We need a toy quadcopter with propeller guards for the brand's next season, about 50,000 a year. The selling point is flight time: 30 minutes from one charge, for beginners who are tired of seven-minute toys. It should hold its own height with the throttle stick centred, do flips, and show which way it is pointing at dusk. It flies from the 2.4 GHz handset the brand already sells. The battery charges outside the aircraft from a USB lead, and has to come out by hand so a spare can go in.

Keep it within 360 x 360 mm and 80 mm tall, and under 160 g ready to fly. It will be used indoors and on calm days outside, so expect walls, grass and grit. Flying square into a flat wall must not bring the blades into contact with it, and a 1.5 m fall onto a hard floor should not finish it. If a blade is jammed, all four have to stop within half a second. Propellers, guards and whatever it lands on are what people break, so a parent must be able to change them with one small screwdriver. The top of the body is what shows on the shelf: no screw heads and no moulding marks there.

The maker is a toy moulder with its own assembly line. Their toolroom will do one side slide per mould at most. Final assembly is hand work with no alignment fixtures, so parts have to find their own places.

## Design

## What thirty minutes asks for

I design for 127 g. Hover then takes 0.127 × 9.81 / 4 = 0.31 N per rotor, and I want twice that, 0.62 N, for flips. For the 1.5 m fall I assume a 15 mm stopping distance, which is 100 g: 125 N on the aircraft and 36 N from a 37 g battery.

At a given thrust, ideal hover power falls as the propeller grows. That points to large, slow propellers: 136 mm, on shafts 157 mm apart, with 21 mm between tips.

| Choice | Option | Outcome |
|---|---|---|
| Drive | Small coreless motor, direct | Rated 1.05 mN·m against 3.9 needed in hover. The propeller would shrink to 136 × 1.05/3.9 = 37 mm and need 3.7 times the ideal power |
| | Brushless, direct | No gears, but six power switches per motor: 24 instead of 8 |
| | **Coreless with one 6:1 spur stage** | Chosen |
| Propeller | 153 mm, filling the 360 mm limit | Full-thrust torque rises from 7.0 to 7.9 mN·m; the drive gives 7.2 |
| | **136 mm** | Chosen |
| Guards | Closed rings | About 12 g more for the four, and 81.5 mm rings overlap at this pitch |
| | **Outboard loops** | Chosen |
| Drive seat | Bearings and motor in the shells | Gear centres depend on two mouldings and their screws |
| | **One carrier per drive** | Chosen |

Overall width is 157 + 2 × 81.5 = 320 mm.

## Torque at the four rotors

All four axes are alike, in two hands. The bought motor is an 8.5 × 20 mm can.

| | Needed at rotor | Available |
|---|---|---|
| Hover, 5,000 rpm | 3.9 mN·m | 1.05 × 6 × 0.88 = 5.5, rated |
| Full thrust, 6,700 rpm | 3.9 × (6,700/5,000)² = 7.0 mN·m | 1.36 × 6 × 0.88 = 7.2, at 2 A |

At full thrust the motor turns at 40,200 rpm, which it reaches only on a full cell.

The gears are module 0.3, 11 teeth on 66, at 11.55 mm centres. Pressing in the motor and bushes can spread the centres by about 0.1 mm, so the wheel has long teeth. The contact ratio is then (1.33 + 4.07 − 4.23)/0.886 = 1.3.

Lift passes from the propeller's cross screw to the shaft, its head, the wheel's hub and the lower bush. At rest the rotor drops 0.5 mm onto a pip in the leg's cover. The 3 mm pinion covers the wheel's 1.5 mm face at both ends of that travel. A flat on the shaft carries the torque into the propeller.

## Drives that seat themselves

Each carrier holds two bronze bushes and the motor. One moulding forms all their seats, which fixes the centre distance. Its ring is notched over ribs in the lower shell, and a lug behind the motor keeps the drive upright while the body is open. A funnel in the upper shell then finds the shaft tube.

## Parts that meet walls and floors

The guard reaches 81.5 mm from the shaft and the blade 68 mm, so a flat wall stays 13.5 mm away. Guards and legs are polypropylene, which bends before it breaks. Each guard sits on two pegs and is held by a snap hook on the upper shell. A leg also forms the cover that keeps grit out of the gears from below. With all 125 N on one foot, the leg sees about 25 MPa.

## Battery and belly

Thirty minutes at 14 W is 7 Wh, or 1.9 Ah at 3.7 V, so I take a 2,000 mAh pouch cell, 66 × 28 × 11 mm. It has 1.4 mm of room to swell, and a foam pad holds it down. The door hooks over two ledges and closes with a thumb latch. Two 6.5 mm rails stiffen it.

## Pieces

| Piece | Material | Process and what it asks |
|---|---|---|
| Upper shell | ABS | Moulded, no slide; gated in the button hole, which is then drilled out |
| Lower shell | ABS | Moulded; one slide for the latch window |
| Door, button, bezel | ABS | Moulded, straight pull |
| Nose lens | PC | Moulded in a polished cavity |
| Propellers, guards | PP | Moulded; one slide for a propeller's cross hole |
| Legs | PP | Moulded; one slide for the channel |
| Carriers, gears, pinions | Acetal | Moulded, with closer limits on the bores |
| Rotor shafts | Stainless 304 | Headed, knurled, cross-drilled, ground |
| Control board | FR4 | Four layers, all chips on top |
| Foam pads | Polyurethane foam | Die-cut |

Bought: motors, bushes, cell, switch, lamps, connectors and 32 tapping screws, and a USB charging lead for the box.

## Board and wires

The 32 × 54 mm board carries the controller, motion sensor, barometer for height hold, 2.4 GHz radio and eight motor switches: for each motor, one that drives it and one that shorts it as a brake. A 20 milliohm shunt on each motor lets the controller hold it to 2 A. A blocked motor draws 7.6 A, which reads 150 mV, and after 0.1 s power to all four is cut and the brakes close.

Four motors at 2 A make 8 A, through a 9 A battery plug. Motor sockets are rated 3 A. Each arm carries a motor pair and a lamp pair. Three slotted combs hold them below the seam, so the shells cannot pinch them. Front and rear lamps differ in colour, and a fifth lamp lights the nose. The arm lamps are diffused and stand 2.4 mm out below the arms, so that they also shine sideways.

## Assembly and service

1. Press bushes, pinions and motors into the drives at the bench, and wheels onto shafts.
2. Fit lamps, battery socket and board into the lower shell.
3. Seat the drives, press the wires into the combs and plug them in.
4. Add the nose and button, lower the upper shell and drive 12 screws from below.
5. Push the shafts up through the bushes; fit legs, guards and propellers.
6. Load the cell, close the door and plug the cell in at the tail.

A propeller comes off with one screw and a leg with three. A guard unsnaps. With its propeller and leg removed, a shaft and wheel drop out for cleaning.

## Check against the brief

| Target | Verdict |
|---|---|
| 360 × 360 × 80 mm | Met: 320 × 320 × 68 mm |
| Under 160 g | Not shown yet. I designed for 127 g, but a piece-by-piece estimate gives 145 g, since the walls can hardly go under 1 mm; to be weighed with the larger cell |
| 30 minutes | Probably missed at 145 g, to be tested. 2.0 Ah × 3.7 V / 14 W gives 31.7 min to an empty cell. At 5,000 rpm the rotors lift 4 × 0.62 × (5,000/6,700)² = 1.38 N, or 141 g, so at 145 g any landing reserve probably costs the target. The cell must grow within the 15 g left under the limit, which leaves less thrust for flips, and needs a stronger latch; its size is to be worked out |
| Height hold, flips | To be tested. On a full cell, thrust is 2.0 times weight at 127 g, 1.7 at 145 g and 1.6 at 160 g with a larger cell, and it leaves only 3% of the peak torque in hand |
| Direction at dusk | Met from below, by two lamp colours. Flush arm lamps would shine only downward and leave just the nose lamp at eye level, so they stand 2.4 mm out below the arms; how well they show from the side and behind is to be tested |
| Existing handset | Radio band met; pairing to be tested |
| Battery out by hand, charged outside | Met for removal: the cell comes out by hand. The USB lead for the box isn't in the model yet: it needs a socket for the cell's keyed plug, and a charger that gives 0.5 A, which any USB port can supply, and stops at 4.2 V. A charge takes 2.0 Ah / 0.5 A = 4 h, and somewhat longer as the current tapers off |
| Blades clear of a flat wall | To be tested at speed: 13.5 mm clear at rest, but the loops bend. The loops are open inboard, so a thin object can still reach a blade. So can a child's finger: strikes at full speed must be tested, and blade edges and tips rounded or softened until they do no injury, at some cost in lift |
| 1.5 m fall | To be tested. One weak spot is the latch: 18 N × 4.8 mm / 2.4 mm³ = 36 MPa, near what ABS bears. If a larger cell brings the aircraft to 160 g, a leg sees 25 × 160/127 = 31 MPa, about where polypropylene yields, so the legs need thicker walls |
| Jam stop in 0.5 s | To be tested; the firmware is not written. With the power merely cut, the free rotors would coast on, probably past 0.5 s, so a second switch shorts each motor as a brake. At 0.68 mN·m per ampere and 3.7 V / 7.6 A = 0.49 Ω, it brakes the rotor with 6² × 0.00068² / 0.49 = 3.4 × 10⁻⁵ N·m per rad/s. I estimate the inertia of rotor and motor at 2.4 × 10⁻⁶ kg·m², so the speed falls to 1% in 4.6 × 2.4/34 = 0.32 s. With the 0.1 s before the cut that makes 0.42 s; a 0.2 s wait would make 0.52 s. Braking starts at 5.8 A, which loads the gears about three times as hard as full thrust, so the test must cover them too |
| Grass and grit | Gears covered from below, but small gaps round each motor and guard hook stay open above; to be tested |
| One small screwdriver | To be tested: propellers and legs use 1.0, 1.4 and 1.7 mm screws, whose recesses differ in size, and one tip has to turn them all; if none does, the screws need a common recess |
| Clean top of body | No screw heads and no gate mark; sink marks over the screw bosses are to be checked on the first mouldings |
| One slide per mould | Met: one each for the lower shell, propellers and legs, none elsewhere |
| 50,000 a year | To be worked out with the moulder: it takes 200,000 each of the legs, guards and carriers, which sets the number of cavities |
| No alignment fixtures | Met for position. Nothing stops a drive or propeller of the wrong hand from being fitted, so hands must be checked at assembly and when a propeller is replaced. Colour doesn't tell them apart, since both hands come in red and in black, so each propeller needs a moulded hand mark |

One more thing is unsettled: with every drive tolerance at its limit, I estimate that the gears' contact ratio falls to about 1.0. The first carriers need measuring with bushes and motor pressed in; if the centres do spread that far, the mould's centre distance must be reduced to suit.

## Open points

The model that follows doesn't have these changes yet:

- Holding up release: harmless blades, larger cell with a stronger latch, thicker legs, hand marks on the propellers, USB charging lead.

design.py (build123d, millimetres) builds the pieces and their assembly, and ends with product, the parts list, where each made piece names the folder of its shop programs. Its other words: bodies: what moves as one, the first standing still; joins: how the copies of a body hold; joints: a tree, each at 0 in the pose drawn; after: joints that move first; holds_by: the pair that keeps a setting, or hand, or load; lifted: off the floor for this move; stops: copies that meet at the end of a range; couples: gears, screws, belts and cables; cables: drawn only; order: each copy with the way it comes from, and how far; show: about six seconds of the product at work; comes_out: pulls right out; limbs: a latch, tab or flap that bends as part of its piece; yearly: how many are made in a year; spec: the ratings, loads, sizes and flows of such a product; turn: leaves its place by turning; drives: what moves each axis; balances: it walks, flies, swims or balances; tolerances: datums, sizes and fits that matter, by piece. Part 1 of 2:

FILE: design.py
import functools
import math

from build123d import *


# Layout. Heights count from the seam between the shells; the nose points to -y; a pod's +x points outboard.
SEAM = 36
ROTOR_PITCH = 157
REACH = ROTOR_PITCH / math.sqrt(2)
CORNERS = ("front left", "front right", "rear right", "rear left")
ARM_ANGLES = (225, 315, 45, 135)
BLADE_ANGLES = (185, 119, -36, 129)
HANDS = (1, -1, 1, -1)  # 1 turns anticlockwise from above
WALL = 1.0
RIB_T = 0.9
DRAFT = 0.6
OVERRUN = 3  # lofted skins run this far past the seam before they are trimmed

# Fits, on the diameter, and small allowances
FIRM_PRESS = 0.09
PRESS = 0.05
LIGHT_PRESS = 0.03
PLAY = 0.03
SLIP = 0.1
GLUE_GAP = 0.08
LEAD_IN = 0.3
END_FLOAT = 0.2
CLEAR = 0.3
# Bands of the drive's moulded bores, as (under, over), and the zone in which the motor's axis lies
CUP_BORE_BAND = (-0.045, 0.045)
BUSH_SEAT_BAND = (0, 0.07)
GEAR_BORE_BAND = (0, 0.065)
PINION_BORE_BAND = (-0.035, 0.03)
MOTOR_AXIS_ZONE = 0.11

# Fuselage: centre lines as (y, height), plan as (y, half width, lean of the canopy's flank)
NOSE_Y = -46
TAIL_Y = 48
CANOPY_LINE = [(NOSE_Y, 0), (-45.3, 4), (-42.5, 8.3), (-37, 12.3), (-28, 15.8), (-15, 18.4), (0, 19.5), (15, 19.4), (28, 17.8), (38, 14.2), (45.5, 7), (TAIL_Y, 0)]
BELLY_LINE = [(NOSE_Y, 0), (-45.7, 2.6), (-44.6, 5.2), (-42, 6.6), (-36, 7), (-20, 7), (0, 7), (20, 7), (36, 6.9), (43, 6), (47, 3.2), (TAIL_Y, 0)]
FLANK_LINE = [(-50, 8.4, 12), (-45, 11.8, 15), (-36, 17, 19), (-28, 19.4, 19), (-15, 20.8, 17), (0, 21.2, 14), (20, 21.2, 12), (36, 20.2, 11), (52, 17.6, 11)]
CROWN_SPAN = 24
END_SWEEP = 5
CANOPY_CROWN = 4.6
BELLY_CROWN = 1.5
BELLY_LEAN = 16
CREASE_R = 1.2
ROOT_R = 2.5

# Arms: rows of (distance from the centre, half width, height, depth), and half sections as shares of these
ARM_ROWS = [(14, 8.8, 12.8, 5.2), (34, 7.2, 10.9, 5.2), (55, 5.9, 9.0, 5.4), (77, 5.2, 7.3, 5.8), (97.5, 5.1, 6.4, 6.3)]
ARM_TOP = [(1, 0), (0.84, 0.42), (0.61, 0.8), (0.35, 0.96), (0, 1)]
ARM_BOTTOM = [(1, 0), (0.92, 0.42), (0.76, 0.8), (0.42, 0.97), (0, 1)]
ARM_RIB_TOP = -2.2  # beside the screw wells
COMBS = (43, 57, 71)  # slotted cross ribs that grip the leads
COMB_SLOT_Y = 1.7
COMB_SLOT_W = 1.3
COMB_SLOT_DEPTH = 2.2

# Pods: gear drum, half-round motor tower, shaft mast with its collar, guard hook
POD_R = 13.5
POD_H = 7.5
POD_DEPTH = 6.5
POD_EDGE_R = 1.8
POD_BLEND_R = 5
POD_DRAFT = 3
POD_TAPER = 6
TOWER_X = -12.3
TOWER_FACE_X = -11.2
TOWER_R = 5.9
TOWER_H = 17.4
TOWER_DRAFT = 1.3
TOWER_EDGE_R = 0.8
ROOF_RIB_Y = 1.7
ROOF_RIB_L = 2.2
BACK_RIB_ANGLES = (125, 235)
BACK_RIB_Z = (9, 12)  # foot and head of the lead-in
BACK_RIB_GAP = 0.15
MAST_R = 5.5
MAST_TOP_R = 4.7
MAST_H = 16.3
MAST_EDGE_R = 0.4
MAST_FOOT_R = 1.3
MAST_BORE_R = 5.1
COLLAR_R = 3.95
COLLAR_H = 18
COLLAR_BORE_R = 2.95
FUNNEL_L = 1.5
HOOK_X = 7.0
HOOK_T = 1.1
HOOK_W = 3.6
HOOK_REACH = 0.9
HOOK_Z = 11.4
HOOK_TOP = 12.7
HOOK_LAND = 0.6
HOOK_ROOT = 3.2  # sunk in a well, so that the barb's 0.5 of travel strains the hook by 1.1%
HOOK_GAP = 1.0
PEG_R = 10.3
PEG_ANGLE = 36
PEG_W = 5.0
PEG_T = 2.8
PEG_L = 5.5  # the pegs enter before the guard meets the hook
SEAT_RIB_ANGLES = (135, 225)
HOLD_RIB_ANGLES = (0, 110, 250)
POD_RIB_R = 11.2

# Gearing: module 0.3 spur stage, 6 to 1
MODULE = 0.3
PINION_TEETH = 11
GEAR_TEETH = 66
PRESSURE_ANGLE = 20
PROFILE_SHIFT = 0.3
BACKLASH = 0.06
PINION_ADDENDUM = 1.0
GEAR_ADDENDUM = 1.15  # long, since pressing in the motor and the bushes spreads the carrier's axes
DEDENDUM = 1.35
MOTOR_X = -MODULE * (PINION_TEETH + GEAR_TEETH) / 2
GEAR_Z = -7.2
GEAR_FACE = 1.5
GEAR_WEB = 0.9
GEAR_RIM_R = 8.5
GEAR_HUB_D = 4.2
GEAR_HUB_L = 3.8
GEAR_ROOM_R = 10.6
GEAR_HOLES = 6
GEAR_HOLE_D = 3.6
GEAR_HOLE_R = 5.3
PINION_Z = -7.6
PINION_L = 3.0

# Motor: 8520 coreless can with a 1 mm shaft
MOTOR_D = 8.5
MOTOR_L = 20
MOTOR_CAP_L = 1.8
MOTOR_Z = -4.3
MOTOR_SHAFT_D = 1.0
MOTOR_SHAFT_L = 3.5
MOTOR_WALL = 0.45
MAGNET_D = 6.0
COIL_T = 0.4
AIR_GAP = 0.2
CAP_SLOT_ANGLE = 40
CAP_NOTCH_X = -2.2
CAP_NOTCH_W = 2.2

# Rotor shaft, bushes and carrier
SHAFT_D = 2.0
SHAFT_L = 35.8
FLAT_Y = 0.6
FLAT_L = 4.5
SHAFT_HEAD_D = 3.0
SHAFT_HEAD_H = 0.5
SHAFT_HEAD_EDGE = 0.2
KNURL_D = 2.1
KNURL_L = 3.3
BUSH_D = 3.2
BUSH_L = 3.0
BUSH_FLANGE_D = 4.4
BUSH_FLANGE_T = 0.5
BUSH_CHAMFER = 0.2
BUSH_MOUTH = 0.1
TUBE_BOTTOM = GEAR_Z + GEAR_HUB_L + END_FLOAT + BUSH_FLANGE_T
TUBE_TOP = 16.3
TUBE_R = 2.8
TUBE_TOP_R = 2.55
RING_R = 12.15
RING_T = 0.9
RING_TOP = 1.2
RING_SEAT = -1.7
SPOKE_ANGLES = (0, 90, 270)
SPOKE_T = 0.8
SPOKE_H = 2.8
CUP_WALL = 0.8
CUP_TOP = 2.3
CUP_BAND_Z = -1  # above this the cup is a closed ring
CUP_HOLE_D = 5.2
CUP_WINDOW = (80, 152)  # angles about the motor
CUP_TAIL_W = 2.6
CUP_BORE_R = (MOTOR_D - FIRM_PRESS) / 2
CUP_R = CUP_BORE_R + CUP_WALL
CUP_ROOM_R = CUP_R + 0.15

# Propeller. Rows: (radius, leading y, its height, trailing y, its height, camber, thickness) of the twisted blank
PROP_R = 68
THRUST_R = 0.7 * PROP_R
BLADE_ROWS = [(0, 7.5, 30.1, -7.5, 30.1, 0.3, 2.0), (3, 7.5, 31.2, -7.5, 28.6, 0.35, 1.8), (7, 7.5, 31.6, -9.5, 26.8, 0.5, 1.4), (13, 7.5, 31.5, -13.8, 25.1, 0.8, 1.2),
              (22, 7.2, 31.2, -13, 25.3, 0.8, 1.15), (35, 6.7, 30.8, -11.2, 26, 0.7, 1.05), (51, 6.1, 30.4, -9, 26.8, 0.55, 0.95), (69, 5.4, 30, -6.5, 27.6, 0.4, 0.85)]
BLADE_PLAN = [(-4.5, 4.3, 2.5), (5.5, 6.5, 6), (PROP_R - 1.2, 4.6, 3.2), (PROP_R + 0.2, -5.6, 1.6), (13.4, -12.8, 0.8)]  # (x, y, corner radius)
BLADE_EDGE_T = 0.6
BLADE_EDGE_R = 0.2
BLADE_STEP = 3
HUB_Z = TUBE_TOP + BUSH_FLANGE_T + 2 * END_FLOAT
HUB_R = 2.6
HUB_TOP_R = 2.75
HUB_TOP = 30
HUB_BORE_TOP = GEAR_Z + SHAFT_L
CROSS_Z = 22.3
CROSS_SEAT = 2.35
CROSS_SEAT_D = 2.1
CROSS_PILOT_D = 0.8
CROSS_HOLE_D = 1.05

# Guard: a flat outline laid on a bowl, as (radius, height of its middle), that tips up outboard
GUARD_R = 81.5
GUARD_BAR_W = 2.8
GUARD_SPOKE_W = 4.2
GUARD_T = 3.2
GUARD_SPREAD = 49
GUARD_ROOT_R = 8.65
GUARD_ROOT_OUT_R = 14
GUARD_CORNER_R = 8
GUARD_EDGE_R = 0.6
GUARD_BOWL = [(0, 9.0), (14, 8.7), (32, 8.5), (50, 10.1), (70, 13.3), (82, 14.9), (95, 16), (115, 17), (135, 17.5)]
GUARD_TILT = 4.5
GUARD_CATCH = (8.5, 10.5)  # square-edged seat for the hook
GUARD_RAMP_H = 2.3
GUARD_GROOVE = (44, 72)  # cored out under each spoke
GUARD_GROOVE_W = 2.0
GUARD_GROOVE_ROOF = 1.2

# Leg with gear cover. Rows: (height, inboard x, outboard x, width, wall)
COVER_R = 12.7
COVER_H = 2.8
COVER_EDGE_R = 1.8
COVER_LOBE_R = 5.0
COVER_POCKET_R = 10.9
COVER_POCKET_LOBE_R = 3.4
TAIL_W = 3.8
COVER_FLOOR = 1.5  # under the leg and the screws
COVER_STEP_X = 2.4
PIP_D = 2
TAIL_T = 1.5
TAIL_TOP = -3.2
TAIL_X = -16.8
TAIL_BLOCK_END = -16.4
LIP_ANGLES = (0, 90, 270)
LIP_SPAN = 44
LIP_H = 1.3
EAR_ANGLE = 45
EAR_R = 14
EAR_W = 3
EAR_ABOVE = 1.1
EAR_BELOW = 1.8
EAR_SCREW_R = 11.3
EAR_BOSS_W = 3.2
EAR_BOSS_Z = -5.1
LEG_ROWS = [(-8.5, 3.7, 11.3, 8.2, 1.9), (-SEAM, -2.2, 3.3, 5.4, 1.0)]
LEG_EDGE_R = 0.6
GUSSET_Y = 2.9
GUSSET_T = 1.2
GUSSET_H = 4.4
FOOT_T = 1.6

# Battery bay, door and cell
BAY_W = 33.5
BAY_FRONT = -35
BAY_DEPTH = 15.6
BAY_CORNER_R = 3
BAY_EDGE_R = 0.5
BAY_REAR = 45
CEILING = -2.2
DECK_TAPER = 4
DECK = CEILING + WALL
TRENCH = (-29.5, 33)  # the belly is hollow beside the bay between these
CELL_L = 66
CELL_W = 28
CELL_T = 11
CELL_FRONT = -29.8
CELL_R = 2
CELL_STOP_W = 15.6
CELL_GUIDES = (-20, 3, 26)
CELL_PLAY = 0.4
CELL_LEAD_AT = (10.5, -10.6)  # x and height at which its lead leaves the cell and the bay
LEAD_NOTCH_W = 3.4
PAD_L = 14
PAD_W = 12
PAD_T = 4
PAD_TOP = -0.8  # in a recess: the cell squeezes it by 30%, and by 65% when swollen
PAD_Y = CELL_FRONT + CELL_L / 2
DOOR_GAP = 0.25
DOOR_TILT = 16
DOOR_GATE_W = 2.5
LEDGE_X = 7.5
LEDGE_W = 10.5
LEDGE_L = 1.8
DOOR_TOP = WALL - BAY_DEPTH
LEDGE_Y = BAY_FRONT + WALL + LEDGE_L
DOOR_END = BAY_REAR - WALL - DOOR_GAP
RAIL_X = 14.9
RAIL_H = 6.5
RAIL_Y = (-29.5, 40.2)
DOOR_RIB_H = 2
DOOR_RIB_T = 1.2
LATCH_W = 13
LATCH_T = 1.1
LATCH_ROOT_T = 1.4
LATCH_BEND = (41.1, -5.5)  # y and height of the centre of its bow
LATCH_BEND_R = 2
LATCH_Z = -12.6
LATCH_TAB_L = 4
LATCH_TAB_T = 1.3
LATCH_DRAFT = 3
LATCH_SWING = 11
BARB_W = 9
BARB_REACH = 1.2
BARB_H = 5.6
BARB_LIFT = 0.2
BATTERY_PLUG = (6.4, 3.8, 7)
BATTERY_PLUG_NOSE = (5, 2.6, 4)
BATTERY_SOCKET_H = 6.5
SOCKET_FLANGE = (8.4, 4.8, 0.8)
SOCKET_Z = DECK + SOCKET_FLANGE[1] / 2
SOCKET_BACK = TAIL_Y - BATTERY_SOCKET_H
SOCKET_RIB_X = 2.8

# Screws and their bosses
SCREW_D = 1.7
SCREW_L = 5
LEG_SCREW_L = 8
COVER_SCREW_D = 1.4
COVER_SCREW_L = 6
COVER_PILOT_D = 1.1
COVER_CLEAR_D = 1.6
COVER_HEAD_D = 2.9
CROSS_SCREW_D = 1
CROSS_SCREW_L = 5
PILOT_D = 1.35
PILOT_L = 3
CLEAR_D = 1.9
BOSS_D = 3.5
WELL_D = 5.3
WELL_BORE_D = 3.5
SCREW_SEAT = -1.6
BOSS_FOOT = -0.6
SOCKET_DRAFT = 5
ARM_SCREWS = (36, 78)
LEG_SCREW_X = -20.2
LAMP_X = -26.7
BODY_SCREWS = [(-9, -39), (9, -39), (-11, 40), (11, 40)]

# Lamps (T-1, 3 mm), nose lens and power button
LED_D = 3
LED_FLANGE_D = 3.8
LED_FLANGE_T = 1
LED_L = 5.16
LED_LEAD_L = 4
LED_LEAD_PITCH = 2.5
LAMP_Z = -3.2  # the lamps stand 2.4 out below the arms, to show from the side
LAMP_BOSS_D = 5.0
BEZEL_D = 10
BEZEL_FRONT = -46.4
BEZEL_T = 2.1
BEZEL_EDGE_R = 0.8
NECK_D = 6.6
NECK_L = 1.3
NECK_KEY = 1.4
NOSE_PAD_W = 12
LENS_D = 4.4
LENS_RISE = 1.2
LENS_FLANGE_D = 8
LENS_BOSS_D = 5.2
LENS_BOSS_L = 4.4
BUTTON_Y = 3
BUTTON_D = 11.4
BUTTON_TOP = 20.3
BUTTON_RIM_W = 1.2
BUTTON_DISH = 0.4
BUTTON_DOME_D = 5.6
BUTTON_SEAT = 17.6
BUTTON_FLANGE_D = 13.4
BUTTON_STEM_D = 5.4
BUTTON_SLIT_L = 5.5
BUTTON_GAP = 0.3
BUTTON_FLOAT = 0.7  # under the canopy, so that the shell never holds the switch down
SWITCH_W = 6  # 6 x 6 x 7 tactile switch
SWITCH_H = 3.5
PLUNGER_D = 3.5
PLUNGER_TOP = 7
PLUNGER_GRIP = 2
SWITCH_TRAVEL = 0.25

# Control board and what stands on it
BOARD_W = 32
BOARD_FRONT = -25
BOARD_REAR = 29
BOARD_T = 1.0
BOARD_Z = 3
BOARD_CORNER_R = 2
BOARD_TOP = BOARD_Z + BOARD_T
BOARD_SCREWS = [(-12.8, -21.8), (12.8, -21.8), (-10, 25.8), (10, 25.8)]
BOARD_HOLE_D = 2.0
MOTOR_SOCKET_AT = (12.9, 14)
LAMP_SOCKET_AT = (13.2, 7)
NOSE_SOCKET_AT = (0, -22)
BAROMETER_AT = (-4.4, -3.3)
FOAM_AT = (-5, -4.4)
FOAM_W = 6
FOAM_T = 4
FOAM_POST_W = 3.8
SUPPLY_PADS_Y = 26.2
SUPPLY_PITCH = 4.6
SUPPLY_HOLE_D = 1.15
ANTENNA_AT = (6.5, -23)
ANTENNA_HOLE_D = 0.6
# Connectors: (length, width, height, mated height, pitch, pin, hole)
EH = (7.5, 3.8, 6, 8.1, 2.5, 0.64, 1.0)  # JST EH 2.5
PICOBLADE = (4.25, 3.2, 4.2, 5.7, 1.25, 0.32, 0.5)  # Molex PicoBlade 1.25
SHROUD_T = 0.5
PIN_TAIL = 2

# Wires: diameters, bend radius in diameters, and their lanes (y, height) beside the screw wells in the lower shell's arms
MOTOR_WIRE_D = 0.8  # AWG 26, thin wall
LAMP_WIRE_D = 0.6
SUPPLY_WIRE_D = 1.3
ANTENNA_D = 0.6
WIRE_BEND = 3.05
MOTOR_LANE = (3.5, -0.5)
LAMP_LANE = (3.1, -1.5)
COMB_WIRE_Z = -1.3
MOTOR_BOW_ANGLE = 66
LAMP_BOW_ANGLE = 35
ANTENNA_RISE = 4
BATTERY_PLUG_PITCH = 2


def tan(degrees):
    return math.tan(math.radians(degrees))


def polar(radius, degrees):
    return radius * math.cos(math.radians(degrees)), radius * math.sin(math.radians(degrees))


UP = (Align.CENTER, Align.CENTER, Align.MIN)
DOWN = (Align.CENTER, Align.CENTER, Align.MAX)
OUTWARD = (Align.MIN, Align.CENTER, Align.MIN)
FROM_X, FROM_Y = (Align.MIN, Align.CENTER), (Align.CENTER, Align.MIN)
ARMS = [Rot(0, 0, angle) for angle in ARM_ANGLES]
PODS = [arm * Pos(REACH, 0) for arm in ARMS]
PEGS = [Rot(0, 0, side * PEG_ANGLE) * Pos(PEG_R, 0) for side in (-1, 1)]
EARS = [Rot(0, 0, side * EAR_ANGLE) for side in (-1, 1)]
QUADRANTS = [(-1, -1), (1, -1), (1, 1), (-1, 1)]
SHELL_SCREWS = [(arm * Pos(x, 0)).position for arm in ARMS for x in ARM_SCREWS] + [Vector(p) for p in BODY_SCREWS]
LEG_SCREWS = [(pod * Pos(LEG_SCREW_X, 0)).position for pod in PODS]
COVER_SCREWS = [ear * Pos(EAR_SCREW_R, 0, -POD_DEPTH - EAR_BELOW) for ear in EARS]
MOTOR_SOCKETS = [Location((sx * MOTOR_SOCKET_AT[0], sy * MOTOR_SOCKET_AT[1]), -90 * sy) for sx, sy in QUADRANTS]
LAMP_SOCKETS = [Location((sx * LAMP_SOCKET_AT[0], sy * LAMP_SOCKET_AT[1]), 90 * sx) for sx, sy in QUADRANTS] + [Location(NOSE_SOCKET_AT, 0)]
LEDGES = [(side * LEDGE_X, 0) for side in (-1, 1)]
BAY_Y, BAY_L = (BAY_FRONT + BAY_REAR) / 2, BAY_REAR - BAY_FRONT
CANOPY_H = max(z for _, z in CANOPY_LINE)


def turned(angles):
    return [Rot(0, 0, angle) for angle in angles]


def post(diameter, start, end, draft=DRAFT, mode=Mode.ADD):
    """A drafted round post along z that has this diameter at start and widens toward end."""
    radii = diameter / 2, diameter / 2 + abs(end - start) * tan(draft)
    with Locations((0, 0, min(start, end))):
        Cone(*radii[::1 if end > start else -1], abs(end - start), align=UP, mode=mode)


def rib(length, width, start, end, align=(Align.CENTER, Align.CENTER), mode=Mode.ADD):
    """A drafted block along z that has this plan at start and widens toward end."""
    with BuildPart(mode=Mode.PRIVATE) as block:
        with BuildSketch(Plane.XY.offset(start)):
            Rectangle(length, width, align=align)
        extrude(amount=end - start, taper=-DRAFT)
    add(block.part, mode=mode)


def peg(grow, start, end):
    """A guard's oblong peg, or with grow its socket, which has this plan at start and widens toward end."""
    with BuildPart(mode=Mode.PRIVATE) as body:
        with BuildSketch(Plane.XY.offset(start)):
            SlotOverall(PEG_W + 2 * grow, PEG_T + 2 * grow, rotation=90)
        extrude(amount=end - start, taper=-DRAFT)
    return body.part


def pilot_hole(mouth, end):
    """The cored hole for a tapping screw: straight where the thread grips, drafted beyond."""
    grip = math.copysign(PILOT_L, end - mouth)
    with BuildPart(mode=Mode.PRIVATE) as hole:
        revolve(half_section([(0, mouth), (PILOT_D / 2 + LEAD_IN, mouth), (PILOT_D / 2, mouth + grip * LEAD_IN / PILOT_L), (PILOT_D / 2, mouth + grip),
                              (PILOT_D / 2 - abs(end - mouth - grip) * tan(DRAFT), end), (0, end)]))
    add(hole.part, mode=Mode.SUBTRACT)


def half_section(points):
    """A closed outline of (radius, height) points, to revolve about z."""
    with BuildSketch(Plane.XZ) as section:
        with BuildLine():
            Polyline(points, close=True)
        make_face()
    return section.sketch


def inward(points, inset):
    """The points of a line that runs left to right over a body, moved into the body by inset."""
    line = Edge.make_spline([Vector(p) for p in points], parameters=list(range(len(points))))
    ways = [Vector(line.geom_adaptor().DN(k, 1)).normalized() for k in range(len(points))]
    return [(x + way.Y * inset, y - way.X * inset) for (x, y), way in zip(points, ways)]


def arch(plane, points, inset, side):
    """A section that arches over the seam (side 1) or hangs under it (-1), and runs on a little past it."""
    first, last = [(x0 + 0.6 * (x0 - x1) * OVERRUN / z1, -OVERRUN) for (x0, _), (x1, z1) in (points[:2], points[:-3:-1])]
    points = [(x, z * side) for x, z in inward([first, *points, last], inset)]
    with BuildSketch(plane) as section:
        with BuildLine():
            Spline(points)
            Line(points[-1], points[0])
        make_face()
    return section.sketch


def junction(part, bodies):
    """The edges along which the bodies have been joined, without those on their trimmed ends."""
    return [e for e in new_edges(*bodies, combined=part) if e.bounding_box().size.Z > OVERRUN / 2 or abs(e.center().Z) > OVERRUN + 1]


# Skins of the shells. side is 1 for the upper and -1 for the lower; inset moves the faces into the wall.
@functools.cache
def fuselage(side, inset):
    line, crown = (CANOPY_LINE, CANOPY_CROWN) if side > 0 else (BELLY_LINE, BELLY_CROWN)
    height = max(z for _, z in line)
    outer_line = [(y * (1 - END_SWEEP / (TAIL_Y if y > 0 else -NOSE_Y)), z * (1 - crown / height)) for y, z in line]
    with BuildPart() as body:
        loft([arch(Plane.YZ.offset(x), outer_line if x else line, inset, side) for x in (-CROWN_SPAN, 0, CROWN_SPAN)])
        for z in (-OVERRUN / 2, height + OVERRUN):
            plan = [(y, x - z * tan(lean if side > 0 else BELLY_LEAN)) for y, x, lean in FLANK_LINE]
            flank = [(x, y) for y, x in inward(plan, inset * math.hypot(1, tan(BELLY_LEAN)))]
            with BuildSketch(Plane.XY.offset(z * side)):
                with BuildLine():
                    Spline(flank)
                    mirror(about=Plane.YZ)
                    for x, y in (flank[0], flank[-1]):
                        Line((-x, y), (x, y))
                make_face()
        loft(ruled=True, mode=Mode.INTERSECT)
        if inset < CREASE_R / 2:
            fillet(body.edges().sort_by(Edge.length)[-2:], CREASE_R - inset)
    return body.part


@functools.cache
def arm(side, inset):
    half = ARM_TOP if side > 0 else ARM_BOTTOM
    shape = [(-y, z) for y, z in half] + half[-2::-1]
    with BuildPart() as body:
        loft([arch(Plane.YZ.offset(x), [(y * width, z * (up if side > 0 else down)) for y, z in shape], inset, side) for x, width, up, down in ARM_ROWS])
    return body.part


@functools.cache
def airframe(side, inset):
    """The fuselage with its four arms, blended at their roots on the outside."""
    bodies = [fuselage(side, inset), *(place * arm(side, inset) for place in ARMS)]
    with BuildPart() as frame:
        add(bodies)
        if not inset:
            fillet(junction(frame.part, bodies), ROOT_R)
            split(bisect_by=Plane.XY, keep=Keep.TOP if side > 0 else Keep.BOTTOM)
    return frame.part


def keyhole(radius, lobe_x, lobe_radius, blend):
    """A circle about the shaft, blended into a smaller one about the motor."""
    far, near = radius + blend, lobe_radius + blend
    x = (far ** 2 - near ** 2 + lobe_x ** 2) / (2 * lobe_x)
    centre, lobe = Vector(x, math.sqrt(far ** 2 - x ** 2)), Vector(lobe_x, 0)
    a, b = centre * radius / far, lobe + (centre - lobe) * lobe_radius / near
    with BuildSketch() as plan:
        with BuildLine():
            ThreePointArc((a.X, -a.Y), (radius, 0), a)
            RadiusArc(a, b, blend)
            ThreePointArc(b, (lobe_x - lobe_radius, 0), (b.X, -b.Y))
            RadiusArc((b.X, -b.Y), (a.X, -a.Y), blend)
        make_face()
    return plan.sketch


def tapered_keyhole(radius, lobe_radius, blend, start, end, draft):
    """A drum with a lobe for the motor, which narrows by draft from start to end."""
    inset = abs(end - start) * tan(draft)
    loft([Pos(0, 0, start) * keyhole(radius, TOWER_X, lobe_radius, blend), Pos(0, 0, end) * keyhole(radius - inset, TOWER_X, lobe_radius - inset, blend + inset)], ruled=True)


@functools.cache
def upper_pod():
    with BuildPart() as tower:
        with Locations((TOWER_X, 0)):
            post(2 * (TOWER_R - TOWER_H * tan(TOWER_DRAFT)), TOWER_H, 0, TOWER_DRAFT)
        fillet(tower.edges().group_by(Axis.Z)[-1], TOWER_EDGE_R)
        split(bisect_by=Plane((TOWER_FACE_X, 0, TOWER_H), z_dir=(1, 0, tan(DRAFT))), keep=Keep.BOTTOM)
    with BuildPart() as pod:
        extrude(keyhole(POD_R, TOWER_X, TOWER_R - 2 * SLIP, POD_BLEND_R), POD_H, taper=POD_DRAFT)
        fillet(pod.edges().group_by(Axis.Z)[-1], POD_EDGE_R)
        add(tower.part)
        revolve(half_section([(0, POD_H), (MAST_R, POD_H), (MAST_TOP_R, MAST_H), (COLLAR_R + SLIP, MAST_H), (COLLAR_R, COLLAR_H), (0, COLLAR_H)]))
        for radius, size in ((MAST_R, MAST_FOOT_R), (MAST_TOP_R, MAST_EDGE_R), (COLLAR_R, MAST_EDGE_R)):
            fillet([e for e in pod.edges().filter_by(GeomType.CIRCLE) if e.is_closed and math.isclose(e.radius, radius)], size)
    return pod.part


@functools.cache
def upper_pod_room(inset):
    """The hollow of drum and mast, with the motor's well and the room for its cup."""
    with BuildPart() as room:
        post(2 * (POD_R - inset - (POD_H - inset) * tan(POD_DRAFT)), POD_H - inset, -OVERRUN, POD_DRAFT)
        fillet(room.edges().group_by(Axis.Z)[-1], POD_EDGE_R - inset)
        revolve(half_section([(0, 0), (MAST_BORE_R + WALL - inset, 0), (MAST_TOP_R + SLIP - inset, MAST_H - inset), (0, MAST_H - inset)]))
        with BuildSketch(Plane.XY.offset(-OVERRUN)):
            with Locations(((TOWER_X + MOTOR_X) / 2, 0)):
                SlotCenterToCenter(MOTOR_X - TOWER_X, 2 * (TOWER_R - WALL + OVERRUN * tan(TOWER_DRAFT)))
        extrude(amount=OVERRUN + TOWER_H - WALL, taper=TOWER_DRAFT)
        with Locations((MOTOR_X, 0)):
            post(2 * CUP_ROOM_R, CUP_TOP + CLEAR, -OVERRUN)
    return room.part


def hook_well(grow, end, top):
    """The well in which the guard's hook stands, or with grow its wall; it runs outboard to end."""
    with BuildPart() as well:
        with Locations((end, 0)):
            rib(end - HOOK_X + HOOK_GAP + grow, HOOK_W + 2 * (HOOK_GAP + grow), HOOK_ROOT - grow, top, (Align.MAX, Align.CENTER))
    return well.part


@functools.cache
def lower_pod(inset):
    with BuildPart() as pod:
        tapered_keyhole(POD_R - inset, TOWER_R - inset, POD_BLEND_R + inset, 0, -POD_DEPTH, POD_TAPER)
    return pod.part


def bay_plan(inset, z):
    with BuildSketch(Plane.XY.offset(z)) as plan:
        with Locations((0, BAY_Y)):
            RectangleRounded(BAY_W - 2 * inset, BAY_L - 2 * inset, BAY_CORNER_R - inset)
    return plan.sketch


@functools.cache
def nose_seat():
    """The stepped bore along y in which the two shells hold the lens bezel, with a keyway below."""
    step = BEZEL_FRONT + BEZEL_T
    with BuildPart() as seat:
        with Locations(Location((0, step, 0), (90, 0, 90))):
            Cylinder(BEZEL_D / 2 + SLIP, 2 * BEZEL_T, align=UP)
            Cylinder(NECK_D / 2, NECK_L, align=DOWN)
            with Locations((-NECK_D / 2, 0)):
                Box(NECK_KEY + 2 * SLIP, NECK_KEY + SLIP, NECK_L, align=DOWN)
    return seat.part


def nose_pad(side):
    """The thickened wall round the bezel's seat, taken out of a shell's hollow."""
    with Locations((0, BEZEL_FRONT + BEZEL_T + NECK_L - 2 * SLIP)):
        rib(NOSE_PAD_W, 2 * BEZEL_T, -side * OVERRUN, side * CANOPY_H, (Align.CENTER, Align.MAX), Mode.SUBTRACT)


@functools.cache
def socket_seat():
    """The room for the battery socket in the tail, with a groove for its flange and a way for its leads."""
    (width, depth, _), (flange_w, flange_h, flange_t) = BATTERY_PLUG, SOCKET_FLANGE
    with BuildPart() as seat:
        with Locations(Location((0, SOCKET_BACK - SLIP, SOCKET_Z), (-90, 0, 0))):
            Box(width + 2 * SLIP, depth + SLIP, BATTERY_SOCKET_H + WALL, align=UP)
            Box(flange_w + 2 * SLIP, flange_h, flange_t + 2 * SLIP, align=UP)
            Box(width - 2 * WALL, depth + SLIP, 2 * WALL, align=DOWN)
    return seat.part


def tail_plan(gap, run_on=0):
    """The outline of the leg's screw tab."""
    with BuildSketch() as plan:
        with Locations((LEG_SCREW_X, 0)):
            Circle(TAIL_W / 2 + gap)
            Rectangle(TAIL_X - LEG_SCREW_X + run_on, TAIL_W + 2 * gap, align=(Align.MIN, Align.CENTER))
    return plan.sketch


def make_upper_shell():
    with BuildPart() as bosses:
        with Locations(*SHELL_SCREWS, *LEG_SCREWS):
            post(BOSS_D, BOSS_FOOT, CANOPY_H)
            pilot_hole(BOSS_FOOT, CANOPY_H)
    with BuildPart() as room:
        add(airframe(1, WALL))
        add(bosses.part, mode=Mode.SUBTRACT)
        with Locations((0, BUTTON_Y)):
            post(BUTTON_FLANGE_D + WALL, BUTTON_SEAT, CANOPY_H, mode=Mode.SUBTRACT)
        # Two ribs hold the battery socket's flange down in its groove
        with Locations(*[(side * SOCKET_RIB_X, SOCKET_BACK) for side in (-1, 1)]):
            rib(RIB_T, 2 * WALL, DECK + SOCKET_FLANGE[1] + 2 * SLIP, CANOPY_H, mode=Mode.SUBTRACT)
        # A crossed post carries the barometer's foam
        with Locations(Location(FOAM_AT, 0), Location(FOAM_AT, 90)):
            rib(RIB_T, FOAM_POST_W, BOARD_TOP + FOAM_T, CANOPY_H, mode=Mode.SUBTRACT)
        nose_pad(1)
    with BuildPart() as fittings:
        # Sockets for the guard's pegs, and ribs that hold the carrier and the motor down
        with Locations(*PEGS):
            add(peg(RIB_T, POD_H - PEG_L, POD_H - WALL + SLIP))
        with Locations(*turned(HOLD_RIB_ANGLES)):
            with Locations((POD_RIB_R, 0)):
                rib(POD_R - WALL - POD_RIB_R + SLIP, WALL, RING_TOP + PRESS, POD_H - WALL + SLIP, FROM_X)
        with Locations(*[(TOWER_FACE_X - ROOF_RIB_L, side * ROOF_RIB_Y, MOTOR_Z + MOTOR_L + CLEAR) for side in (-1, 1)]):
            Box(ROOF_RIB_L, WALL, TOWER_H - WALL / 2 - MOTOR_Z - MOTOR_L, align=OUTWARD)
        # Two ribs back the motor's top, and keep a channel free for its leads
        with BuildPart(mode=Mode.PRIVATE) as back_rib:
            inner, (foot, head), roof = MOTOR_D / 2 + BACK_RIB_GAP, BACK_RIB_Z, TOWER_H - WALL + SLIP
            extrude(half_section([(inner + WALL, foot), (inner + WALL, roof), (inner - SLIP / 2, roof), (inner, head)]), WALL, both=True)
            rib(POD_R, RIB_T, foot, roof, FROM_X, Mode.INTERSECT)
        with Locations(*[Pos(MOTOR_X, 0) * turn for turn in turned(BACK_RIB_ANGLES)]):
            add(back_rib.part)
        # A funnel leads the carrier's tube into the collar
        seat, under = TUBE_TOP_R + SLIP, MAST_H - WALL
        revolve(half_section([(seat, under), (seat, under + SLIP), (seat + FUNNEL_L, under + SLIP), (seat + FUNNEL_L, under - FUNNEL_L)]))
        add(hook_well(RIB_T, HOOK_X + HOOK_T - SLIP, POD_H - WALL + SLIP))
    # Hook over the guard's root, with a lead-in on top
    face, tip = HOOK_X + HOOK_T, HOOK_X + HOOK_T + HOOK_REACH
    with BuildPart() as hook:
        extrude(half_section([(HOOK_X, HOOK_ROOT), (face - SLIP, HOOK_ROOT), (face, HOOK_Z), (tip, HOOK_Z), (tip, HOOK_Z + HOOK_LAND), (tip - HOOK_LAND, HOOK_TOP), (HOOK_X + SLIP, HOOK_TOP)]), HOOK_W, both=True)
        rib(POD_R, HOOK_W, HOOK_TOP, HOOK_ROOT, FROM_X, Mode.INTERSECT)
    with BuildPart() as shell:
        add(airframe(1, 0))
        with Locations(*PODS):
            add(upper_pod())
        add(room.part, mode=Mode.SUBTRACT)
        add(split(bosses.part, Plane.XY, Keep.BOTTOM, mode=Mode.PRIVATE))
        with Locations(*PODS):
            add(upper_pod_room(WALL), mode=Mode.SUBTRACT)
            add(fittings.part)
            add(hook_well(0, tip + CLEAR, HOOK_Z), mode=Mode.SUBTRACT)
            add(hook.part)
            # The collar centres the top of the carrier's tube, and clears the propeller's sleeve above it
            with Locations((0, 0, TUBE_TOP)):
                Cylinder(COLLAR_BORE_R, POD_H, align=UP, mode=Mode.SUBTRACT)
                Cylinder(TUBE_TOP_R + SLIP, 2 * WALL, align=DOWN, mode=Mode.SUBTRACT)
            with Locations(*PEGS):
                add(peg(0, POD_H - PEG_L, POD_H + WALL), mode=Mode.SUBTRACT)
        add([nose_seat(), socket_seat()], mode=Mode.SUBTRACT)
        with Locations((0, BUTTON_Y)):
            Cylinder(BUTTON_D / 2 + BUTTON_GAP, 2 * CANOPY_H, align=UP, mode=Mode.SUBTRACT)
    return shell.part


@functools.cache
def ledge_windows():
    """The rooms over the ledges for the door's tongues; they are open through the deck."""
    with BuildPart() as windows:
        with Locations(*[(x, BAY_FRONT + WALL) for x, _ in LEDGES]):
            rib(LEDGE_W + SLIP, LEDGE_L + SLIP, DOOR_TOP, DECK + WALL, FROM_Y)
    return windows.part


@functools.cache
def latch_window():
    with BuildPart() as window:
        with Locations((0, BAY_REAR - 2 * WALL, LATCH_Z - SLIP)):
            Box(BARB_W + 2 * DOOR_GAP, TAIL_Y - BAY_REAR + 2 * WALL, BARB_H - CLEAR, align=(Align.CENTER, Align.MIN, Align.MIN))
    return window.part


def pad_recess(grow):
    """The recess in the bay's ceiling for the cell's pad, or with grow its wall."""
    with BuildPart() as recess:
        with Locations((0, PAD_Y)):
            rib(PAD_W + WALL + 2 * grow, PAD_L + WALL + 2 * grow, PAD_TOP + grow, CEILING)
    return recess.part


def tail_pocket(inset):
    """The pocket under the arm in which the leg's screw tab lies."""
    with BuildPart() as pocket:
        extrude(Pos(0, 0, TAIL_TOP + inset) * tail_plan(2 * SLIP + inset, 2 * WALL), -POD_H)
    return pocket.part


@functools.cache
def cover_boss():
    """The blank of a boss inside the drum's wall, on +x, for one of the cover's screws."""
    with BuildPart() as boss:
        with BuildSketch(Plane.XY.offset(RING_SEAT)):
            with Locations((EAR_SCREW_R + EAR_BOSS_W / 2, 0)):
                SlotCenterToCenter(EAR_BOSS_W, EAR_BOSS_W)
        extrude(amount=-POD_DEPTH - RING_SEAT, taper=-DRAFT)
        Cylinder(POD_R - WALL, 4 * POD_DEPTH, mode=Mode.INTERSECT)
    return boss.part


def make_lower_shell():
    # Each slot of a comb grips a motor lead and a lamp lead side by side, below the seam
    with BuildPart() as comb:
        rib(RIB_T, 2 * ARM_ROWS[1][1], -SLIP, -POD_H)
        with BuildSketch(Plane.YZ):
            with Locations(*[(side * COMB_SLOT_Y, 0) for side in (-1, 1)]):
                Rectangle(COMB_SLOT_W, 2 * COMB_SLOT_DEPTH)
                RegularPolygon(COMB_SLOT_W / 2 + 1.5 * LEAD_IN, 4)
        extrude(amount=WALL, both=True, mode=Mode.SUBTRACT)
    with BuildPart() as room:
        add(airframe(-1, WALL))
        # The deck over the bay, and the solid corners beside its ends
        extrude(bay_plan(-2 * SLIP, -POD_H), POD_H + DECK, taper=DECK_TAPER, mode=Mode.SUBTRACT)
        with Locations((0, TRENCH[0])):
            rib(BAY_W + 5 * WALL, TRENCH[0] - BAY_FRONT - WALL, DECK, DECK - POD_H, (Align.CENTER, Align.MAX), Mode.SUBTRACT)
        with Locations((0, TRENCH[1])):
            rib(BAY_W + 9 * WALL, TAIL_Y - TRENCH[1], DECK, DECK - POD_H, FROM_Y, Mode.SUBTRACT)
        # Screw wells, lamp sockets, cross ribs and the nose's pad stand in the hollow
        with Locations(*SHELL_SCREWS):
            post(WELL_D, OVERRUN, -POD_H, mode=Mode.SUBTRACT)
        with Locations(*PODS):
            with Locations((LAMP_X, 0)):
                post(LAMP_BOSS_D, LAMP_Z - LED_FLANGE_T, -POD_H, mode=Mode.SUBTRACT)
            # The block over the leg's tab stands a wall's thickness off the lamp's socket
            block = LAMP_X + LAMP_BOSS_D / 2 + WALL
            with Locations((block, 0)):
                rib(TAIL_BLOCK_END - block, 2 * POD_R, TAIL_TOP + WALL, -POD_H, FROM_X, Mode.SUBTRACT)
        with Locations(*ARMS):
            with Locations(*[(x, 0) for x in ARM_SCREWS]):
                rib(WALL, 2 * ARM_ROWS[1][1], ARM_RIB_TOP, -POD_H, mode=Mode.SUBTRACT)
            with Locations(*[(x, 0) for x in COMBS]):
                add(comb.part, mode=Mode.SUBTRACT)
        nose_pad(-1)
    with BuildPart() as bay:
        extrude(bay_plan(0, -BAY_DEPTH), BAY_DEPTH + CEILING, taper=-DRAFT)
        fillet(bay.edges().group_by(Axis.Z)[0], BAY_EDGE_R)
    with BuildPart() as boss:
        add(cover_boss())
        with Locations((0, 0, EAR_BOSS_Z)):
            Cylinder(GEAR_ROOM_R, POD_DEPTH, align=DOWN, mode=Mode.SUBTRACT)
            Box(2 * EAR_SCREW_R, COVER_CLEAR_D, POD_DEPTH, align=DOWN, mode=Mode.SUBTRACT)
    with BuildPart() as shell:
        add([airframe(-1, 0), bay.part])
        with Locations(*PODS):
            add(lower_pod(0))
        add(room.part, mode=Mode.SUBTRACT)
        with Locations(*PODS):
            add(lower_pod(WALL), mode=Mode.SUBTRACT)
            add(tail_pocket(0), mode=Mode.SUBTRACT)
            with Locations((MOTOR_X, 0)):
                post(2 * CUP_ROOM_R, CUP_BAND_Z - 2 * SLIP, WALL, mode=Mode.SUBTRACT)
            # Ribs on which the carrier's ring is seated and keyed
            with Locations(*turned(SEAT_RIB_ANGLES)):
                with Locations((POD_RIB_R, 0)):
                    rib(POD_R - WALL - POD_RIB_R, WALL, RING_SEAT, -POD_DEPTH, FROM_X)
            # Bosses for the cover's screws; beside the gear they are cut back to two cheeks
            with Locations(*EARS):
                add(boss.part)
                with Locations((EAR_SCREW_R, 0, EAR_BOSS_Z)):
                    Cylinder(COVER_PILOT_D / 2, POD_DEPTH, align=UP, mode=Mode.SUBTRACT)
                    Cylinder(COVER_CLEAR_D / 2, POD_DEPTH, align=DOWN, mode=Mode.SUBTRACT)
            with Locations((LEG_SCREW_X, 0)):
                post(BOSS_D, BOSS_FOOT, TAIL_TOP + WALL)
                Cylinder(CLEAR_D / 2, 2 * POD_DEPTH, mode=Mode.SUBTRACT)
            with Locations((LAMP_X, 0)):
                Cylinder((LED_D + GLUE_GAP) / 2, 2 * POD_H, mode=Mode.SUBTRACT)
        # Bay. A flat wall, tied by ribs, meets each end of the pouch; sloped ribs centre it between the door's rails
        extrude(bay_plan(WALL, -BAY_DEPTH), BAY_DEPTH + CEILING, taper=DRAFT, mode=Mode.SUBTRACT)
        front, rear = CELL_FRONT - DOOR_GAP, CELL_FRONT + CELL_L + DOOR_GAP
        with Locations((0, front)):
            rib(BAY_W - WALL, RIB_T, DOOR_TOP + WALL + 2 * DOOR_GAP, CEILING, (Align.CENTER, Align.MAX))
        with Locations((0, BAY_FRONT + WALL / 2)):
            rib(RIB_T, front - BAY_FRONT - WALL, DOOR_TOP + WALL + 2 * DOOR_GAP, CEILING, FROM_Y)
        with Locations((0, rear)):
            rib(CELL_STOP_W, BAY_REAR - WALL / 2 - rear, DOOR_TOP + DOOR_RIB_H + 2 * DOOR_GAP, CEILING, FROM_Y)
        with Locations((0, BAY_REAR - WALL - 2 * SLIP)):
            rib(CELL_STOP_W - 2 * RIB_T - 2 * SLIP, BAY_REAR - WALL - rear - RIB_T - 3 * SLIP, CEILING, -BAY_DEPTH, (Align.CENTER, Align.MAX), Mode.SUBTRACT)
        nose, wall, foot = CELL_W / 2 + CELL_PLAY, BAY_W / 2 - WALL / 2, DOOR_TOP + RAIL_H + 2 * DOOR_GAP
        guide = half_section([(nose - SLIP, CEILING), (nose, foot + CELL_R), (nose + WALL, foot), (wall, foot), (wall, CEILING)])
        for place in [Location((0, y), angle) for y in CELL_GUIDES for angle in (0, 180)]:
            extrude(place * guide, RIB_T / 2, both=True)
        add(pad_recess(WALL))
        add(pad_recess(0), mode=Mode.SUBTRACT)
        # Ledges for the door's tongues, the window for its barb, and a notch through which the cell's lead runs to the tail
        with Locations(*[(x, LEDGE_Y, -BAY_DEPTH) for x, _ in LEDGES]):
            Box(LEDGE_W, LEDGE_L + SLIP, WALL, align=(Align.CENTER, Align.MAX, Align.MIN))
        add([ledge_windows(), latch_window()], mode=Mode.SUBTRACT)
        with BuildSketch(Plane.XZ.offset(-BAY_REAR)):
            with Locations((CELL_LEAD_AT[0], -BAY_DEPTH)):
                SlotCenterPoint((0, 0), (0, CELL_LEAD_AT[1] + BAY_DEPTH), LEAD_NOTCH_W)
        extrude(amount=2 * WALL, both=True, mode=Mode.SUBTRACT)
        # Room for the stub of the door's gate
        with Locations((BAY_W / 2 - WALL, BAY_Y, -BAY_DEPTH)):
            Box(2 * CLEAR, DOOR_GATE_W + 2 * WALL, WALL + 2 * CLEAR, align=UP, mode=Mode.SUBTRACT)
        # Cradle whose groove takes the push and pull of the battery plug
        with Locations((0, SOCKET_BACK + SOCKET_FLANGE[2] / 2)):
            rib(SOCKET_FLANGE[0] + 2 * (RIB_T + SLIP), SOCKET_FLANGE[2] + 2 * (RIB_T + SLIP), BOARD_Z, DECK)
        # Board posts, and a prop that stops the board under a hard press of the switch
        with Locations(*BOARD_SCREWS):
            post(BOSS_D + 2 * SLIP, BOARD_Z, DECK)
            pilot_hole(BOARD_Z, DECK - CLEAR)
        with Locations((0, BUTTON_Y)):
            post(2 * WALL, BOARD_Z - CLEAR, PAD_TOP + WALL)
        # Screw wells; their sockets locate the upper shell's bosses
        with Locations(*SHELL_SCREWS):
            post(WELL_BORE_D, SCREW_SEAT, -POD_H, mode=Mode.SUBTRACT)
            post(BOSS_D + 2 * SLIP, BOSS_FOOT, WALL, SOCKET_DRAFT, mode=Mode.SUBTRACT)
            Cylinder(CLEAR_D / 2, -2 * CEILING, mode=Mode.SUBTRACT)
        add([nose_seat(), socket_seat()], mode=Mode.SUBTRACT)
    return shell.part


def latch_section():
    """The U-shaped spring, in y and z: it rises from the door, bows over, and comes down through it as a thumb tab."""
    (y, z), outer, inner = LATCH_BEND, LATCH_BEND_R, LATCH_BEND_R - LATCH_T
    root, end = y - inner - SLIP, -BAY_DEPTH - LATCH_TAB_L
    with BuildSketch(Plane.YZ) as section:
        with BuildLine():
            for radius in (outer, inner):
                CenterArc((y, z), radius, 0, 180)
            Polyline((y - outer, z), (root - LATCH_ROOT_T, DOOR_TOP), (root, DOOR_TOP), (y - inner, z))
            Polyline((y + outer, z), (DOOR_END, LATCH_Z), (DOOR_END - SLIP, end), (DOOR_END - LATCH_TAB_T + SLIP, end), (DOOR_END - LATCH_TAB_T, LATCH_Z), (y + inner, z))
        make_face()
        fillet(section.vertices().group_by(Axis.Y)[0], LEAD_IN)
    return section.sketch


def latch_outline():
    """The latch seen from the tail: it narrows both ways from the door's inner face."""
    heights = (-BAY_DEPTH - LATCH_TAB_L - WALL, DOOR_TOP, CEILING)
    with BuildSketch(Plane.XZ) as outline:
        Polygon(*[(side * (LATCH_W / 2 - abs(z - DOOR_TOP) * tan(LATCH_DRAFT)), z) for side in (1, -1) for z in heights[::side]], align=None)
    return outline.sketch

def make_battery_door():
    """Its tongues are hooked over the ledges in the bay's front, and its latch snaps into the rear wall."""
    front, riser = BAY_FRONT + WALL + DOOR_GAP, LEDGE_Y + DOOR_GAP + SLIP
    with BuildPart() as latch:
        extrude(latch_section(), LATCH_W, both=True)
        extrude(latch_outline(), BAY_L, both=True, mode=Mode.INTERSECT)
    with BuildPart() as door:
        with BuildSketch(Plane.XY.offset(-BAY_DEPTH)):
            with Locations((0, front)):
                RectangleRounded(BAY_W - 2 * WALL - 2 * DOOR_GAP, DOOR_END - SLIP - front, BAY_CORNER_R - WALL, align=FROM_Y)
                with Locations(*LEDGES):
                    Rectangle(LEDGE_W + 2 * DOOR_GAP, riser - front, align=FROM_Y, mode=Mode.SUBTRACT)
            with Locations((0, LATCH_BEND[0] - LATCH_BEND_R + LATCH_T - SLIP)):
                Rectangle(LATCH_W + 2 * WALL, 3 * LATCH_BEND_R, align=FROM_Y, mode=Mode.SUBTRACT)
        extrude(amount=WALL)
        with BuildSketch(*[Plane.YZ.offset(x) for x, _ in LEDGES]):
            Polygon((front, DOOR_TOP), (riser + WALL + LEAD_IN, DOOR_TOP), (riser + WALL, DOOR_TOP + WALL), (front, DOOR_TOP + WALL), align=None)
        extrude(amount=LEDGE_W / 2 - DOOR_GAP, both=True)
        # Chamfered rails beside the cell and a rib at the latch carry the cell through a hard landing
        with Locations(*[(side * RAIL_X, RAIL_Y[0]) for side in (-1, 1)]):
            rib(WALL, RAIL_Y[1] - RAIL_Y[0], DOOR_TOP + RAIL_H, DOOR_TOP, FROM_Y)
        chamfer(door.edges().group_by(Axis.Z)[-1].filter_by(Axis.Y).sort_by(Axis.X)[1:3], CELL_PLAY)
        with Locations((0, RAIL_Y[1] - DOOR_RIB_T - 2 * SLIP)):
            rib(2 * RAIL_X, DOOR_RIB_T, DOOR_TOP + DOOR_RIB_H, DOOR_TOP, FROM_Y)
        # The barb lies close to the door's plane, so that bowing doesn't draw it out; its whole back is a ramp
        add(latch.part)
        tip = DOOR_END + BARB_REACH
        with BuildSketch(Plane.YZ):
            Polygon((DOOR_END - WALL / 2, LATCH_Z), (DOOR_END, LATCH_Z), (tip, LATCH_Z + BARB_LIFT), (tip, LATCH_Z + HOOK_LAND), (DOOR_END - WALL / 2 - SLIP, LATCH_Z + BARB_H), align=None)
        extrude(amount=BARB_W / 2, both=True)
    return door.part


def make_power_button():
    radius, stem, socket = BUTTON_D / 2, BUTTON_STEM_D / 2, (PLUNGER_D - FIRM_PRESS) / 2
    shoulder = BOARD_TOP + PLUNGER_TOP
    dish, under, flange = BUTTON_TOP - BUTTON_DISH, BUTTON_TOP - BUTTON_DISH - WALL, BUTTON_SEAT - BUTTON_FLOAT
    with BuildPart() as button:
        with BuildSketch(Plane.XZ) as section:
            with BuildLine():
                RadiusArc((0, BUTTON_TOP), (BUTTON_DOME_D / 2, dish), 2 * BUTTON_DOME_D)
                Polyline((BUTTON_DOME_D / 2, dish), (radius - BUTTON_RIM_W - BUTTON_DISH, dish), (radius - BUTTON_RIM_W, BUTTON_TOP), (radius - SLIP / 2, BUTTON_TOP), (radius, flange),
                         (BUTTON_FLANGE_D / 2, flange), (BUTTON_FLANGE_D / 2, flange - WALL), (radius - WALL, flange - WALL), (radius - WALL - SLIP, under), (stem + 2 * SLIP, under),
                         (stem, shoulder - PLUNGER_GRIP), (socket + LEAD_IN / 2, shoulder - PLUNGER_GRIP), (socket, shoulder - PLUNGER_GRIP + LEAD_IN), (socket, shoulder),
                         (socket - SLIP * 2, shoulder), (socket - SLIP * 3, under), (0, under), (0, BUTTON_TOP))
            make_face()
            fillet(section.vertices().group_by(Axis.Y)[-1].sort_by(Axis.X)[-1], BUTTON_RIM_W / 2)
        revolve(axis=Axis.Z)
        # The stem is slit into two jaws that spring onto the switch's plunger
        with Locations((0, 0, shoulder - PLUNGER_GRIP)):
            rib(2 * BUTTON_STEM_D, WALL, BUTTON_SLIT_L, 0, mode=Mode.SUBTRACT)
    return button.part


def make_lens_bezel():
    """Along z, from its shoulder; +z looks forward."""
    with BuildPart() as bezel:
        Cylinder(BEZEL_D / 2, BEZEL_T, align=UP)
        fillet(bezel.edges().group_by(Axis.Z)[-1], BEZEL_EDGE_R)
        Cylinder(NECK_D / 2, NECK_L, align=DOWN)
        with Locations((0, -NECK_D / 2)):
            Box(NECK_KEY, NECK_KEY, NECK_L, align=DOWN)
        Hole((LENS_D + GLUE_GAP) / 2)
    return bezel.part


def make_nose_lens():
    """Along z, from the front of its flange."""
    radius, rod, socket = LENS_D / 2, NECK_L + BEZEL_T, (LED_D + GLUE_GAP) / 2
    with BuildPart() as lens:
        with BuildSketch(Plane.XZ):
            with BuildLine():
                RadiusArc((0, rod + LENS_RISE), (radius, rod), (radius ** 2 + LENS_RISE ** 2) / (2 * LENS_RISE))
                Polyline((radius, rod), (radius, 0), (LENS_FLANGE_D / 2, 0), (LENS_FLANGE_D / 2, -WALL - SLIP), (LENS_BOSS_D / 2 + SLIP, -WALL - SLIP), (LENS_BOSS_D / 2, -LENS_BOSS_L),
                         (socket, -LENS_BOSS_L), (socket, -WALL), (socket - HOOK_LAND, 0), (0, 0), (0, rod + LENS_RISE))
            make_face()
        revolve(axis=Axis.Z)
    return lens.part


def blade_stations():
    """Sections of both blades at even steps from tip to tip, on smooth curves through the rows."""
    rows = [(-x, -y_trail, z_trail, -y_lead, z_lead, camber, thick) for x, y_lead, z_lead, y_trail, z_trail, camber, thick in BLADE_ROWS[:0:-1]] + BLADE_ROWS
    radii = [row[0] for row in rows]
    curves = [Edge.make_spline([Vector(row[0], row[k]) for row in rows], parameters=radii).geom_adaptor() for k in range(1, len(rows[0]))]
    return [(x, *(curve.Value(x).Y() for curve in curves)) for x in range(radii[0], radii[-1] + 1, BLADE_STEP)]


def make_propeller(hand=1):
    """Its heights count from the seam. The cross screw enters from -y."""
    with BuildPart() as propeller:
        for x, y0, z0, y1, z1, camber, thick in blade_stations():
            with BuildSketch(Plane.YZ.offset(x)):
                with BuildLine():
                    skins = [ThreePointArc((y0, z0 + side * BLADE_EDGE_T), ((y0 + y1) / 2, (z0 + z1) / 2 + camber + side * thick), (y1, z1 + side * BLADE_EDGE_T)) for side in (0.5, -0.5)]
                    for end in (0, 1):
                        Line(skins[0] @ end, skins[1] @ end)
                make_face()
        loft()
        corners = BLADE_PLAN + [(-x, -y, radius) for x, y, radius in BLADE_PLAN]
        with BuildSketch() as plan:
            Polygon(*[(x, y) for x, y, _ in corners[::-1]], align=None)
            for x, y, radius in corners:
                fillet(plan.vertices().sort_by_distance((x, y, 0))[0], radius)
        extrude(amount=2 * HUB_TOP, mode=Mode.INTERSECT)
        fillet([e for face in propeller.faces().sort_by(SortBy.AREA)[-2:] for e in face.edges()], BLADE_EDGE_R)
        revolve(half_section([(0, HUB_Z), (HUB_R, HUB_Z), (HUB_TOP_R, HUB_TOP), (0, HUB_TOP)]))
        # The bore is keyed on the shaft's flat and bottoms on its end, which lines the cross holes up
        with BuildPart(mode=Mode.SUBTRACT):
            revolve(half_section([(0, HUB_Z), (SHAFT_D / 2 + LEAD_IN, HUB_Z), (SHAFT_D / 2, HUB_Z + LEAD_IN), (SHAFT_D / 2, HUB_BORE_TOP), (0, HUB_BORE_TOP)]))
            key = HUB_BORE_TOP - FLAT_L + LEAD_IN
            with BuildSketch(Plane.YZ):
                Polygon((HUB_R, key - SLIP), (HUB_R, HUB_TOP), (FLAT_Y + PLAY, HUB_TOP), (FLAT_Y + PLAY, key + 2 * LEAD_IN), (SHAFT_D / 2 + SLIP, key - SLIP), align=None)
            extrude(amount=HUB_R, both=True, mode=Mode.SUBTRACT)
        add(cross_pin(), mode=Mode.SUBTRACT)
        if hand < 0:
            mirror(about=Plane.YZ, mode=Mode.REPLACE)
    return propeller.part


def cross_pin(length=HUB_R):
    """The cross screw's pilot hole and the seat of its head."""
    with BuildPart() as pin:
        with Locations(Location((0, -CROSS_SEAT, CROSS_Z), (90, 0, 0))):
            Cylinder(CROSS_SEAT_D / 2, length, align=UP)
            Cylinder(CROSS_PILOT_D / 2, CROSS_SCREW_L + WALL / 2, align=DOWN)
    return pin.part


def make_propeller_ccw():
    return make_propeller(1)


def make_propeller_cw():
    return make_propeller(-1)


def guard_bowl(above, below):
    """The layer about the guard's middle surface."""
    with BuildPart() as bowl:
        with BuildSketch(Plane.XZ):
            with BuildLine():
                skins = [Spline([(r, z + lift) for r, z in GUARD_BOWL]) for lift in (above, -below)]
                for end in (0, 1):
                    Line(skins[0] @ end, skins[1] @ end)
            make_face()
        revolve(axis=Axis.Z)
    return Rot(0, -GUARD_TILT, 0) * Rot(0, 0, 180) * bowl.part


def guard_sector(inner, outer, grow):
    """The ring sector between the two spokes' centre lines, widened by grow on each side."""
    apex = -grow / math.sin(math.radians(GUARD_SPREAD))
    x, y = polar(2 * outer, GUARD_SPREAD)
    with BuildSketch() as sector:
        with Locations(Rot(0, 0, 180)):
            Circle(outer)
            Circle(inner, mode=Mode.SUBTRACT)
        Polygon((apex, 0), (apex + x, -y), (apex + x, y), align=None, mode=Mode.INTERSECT)
    return sector.sketch
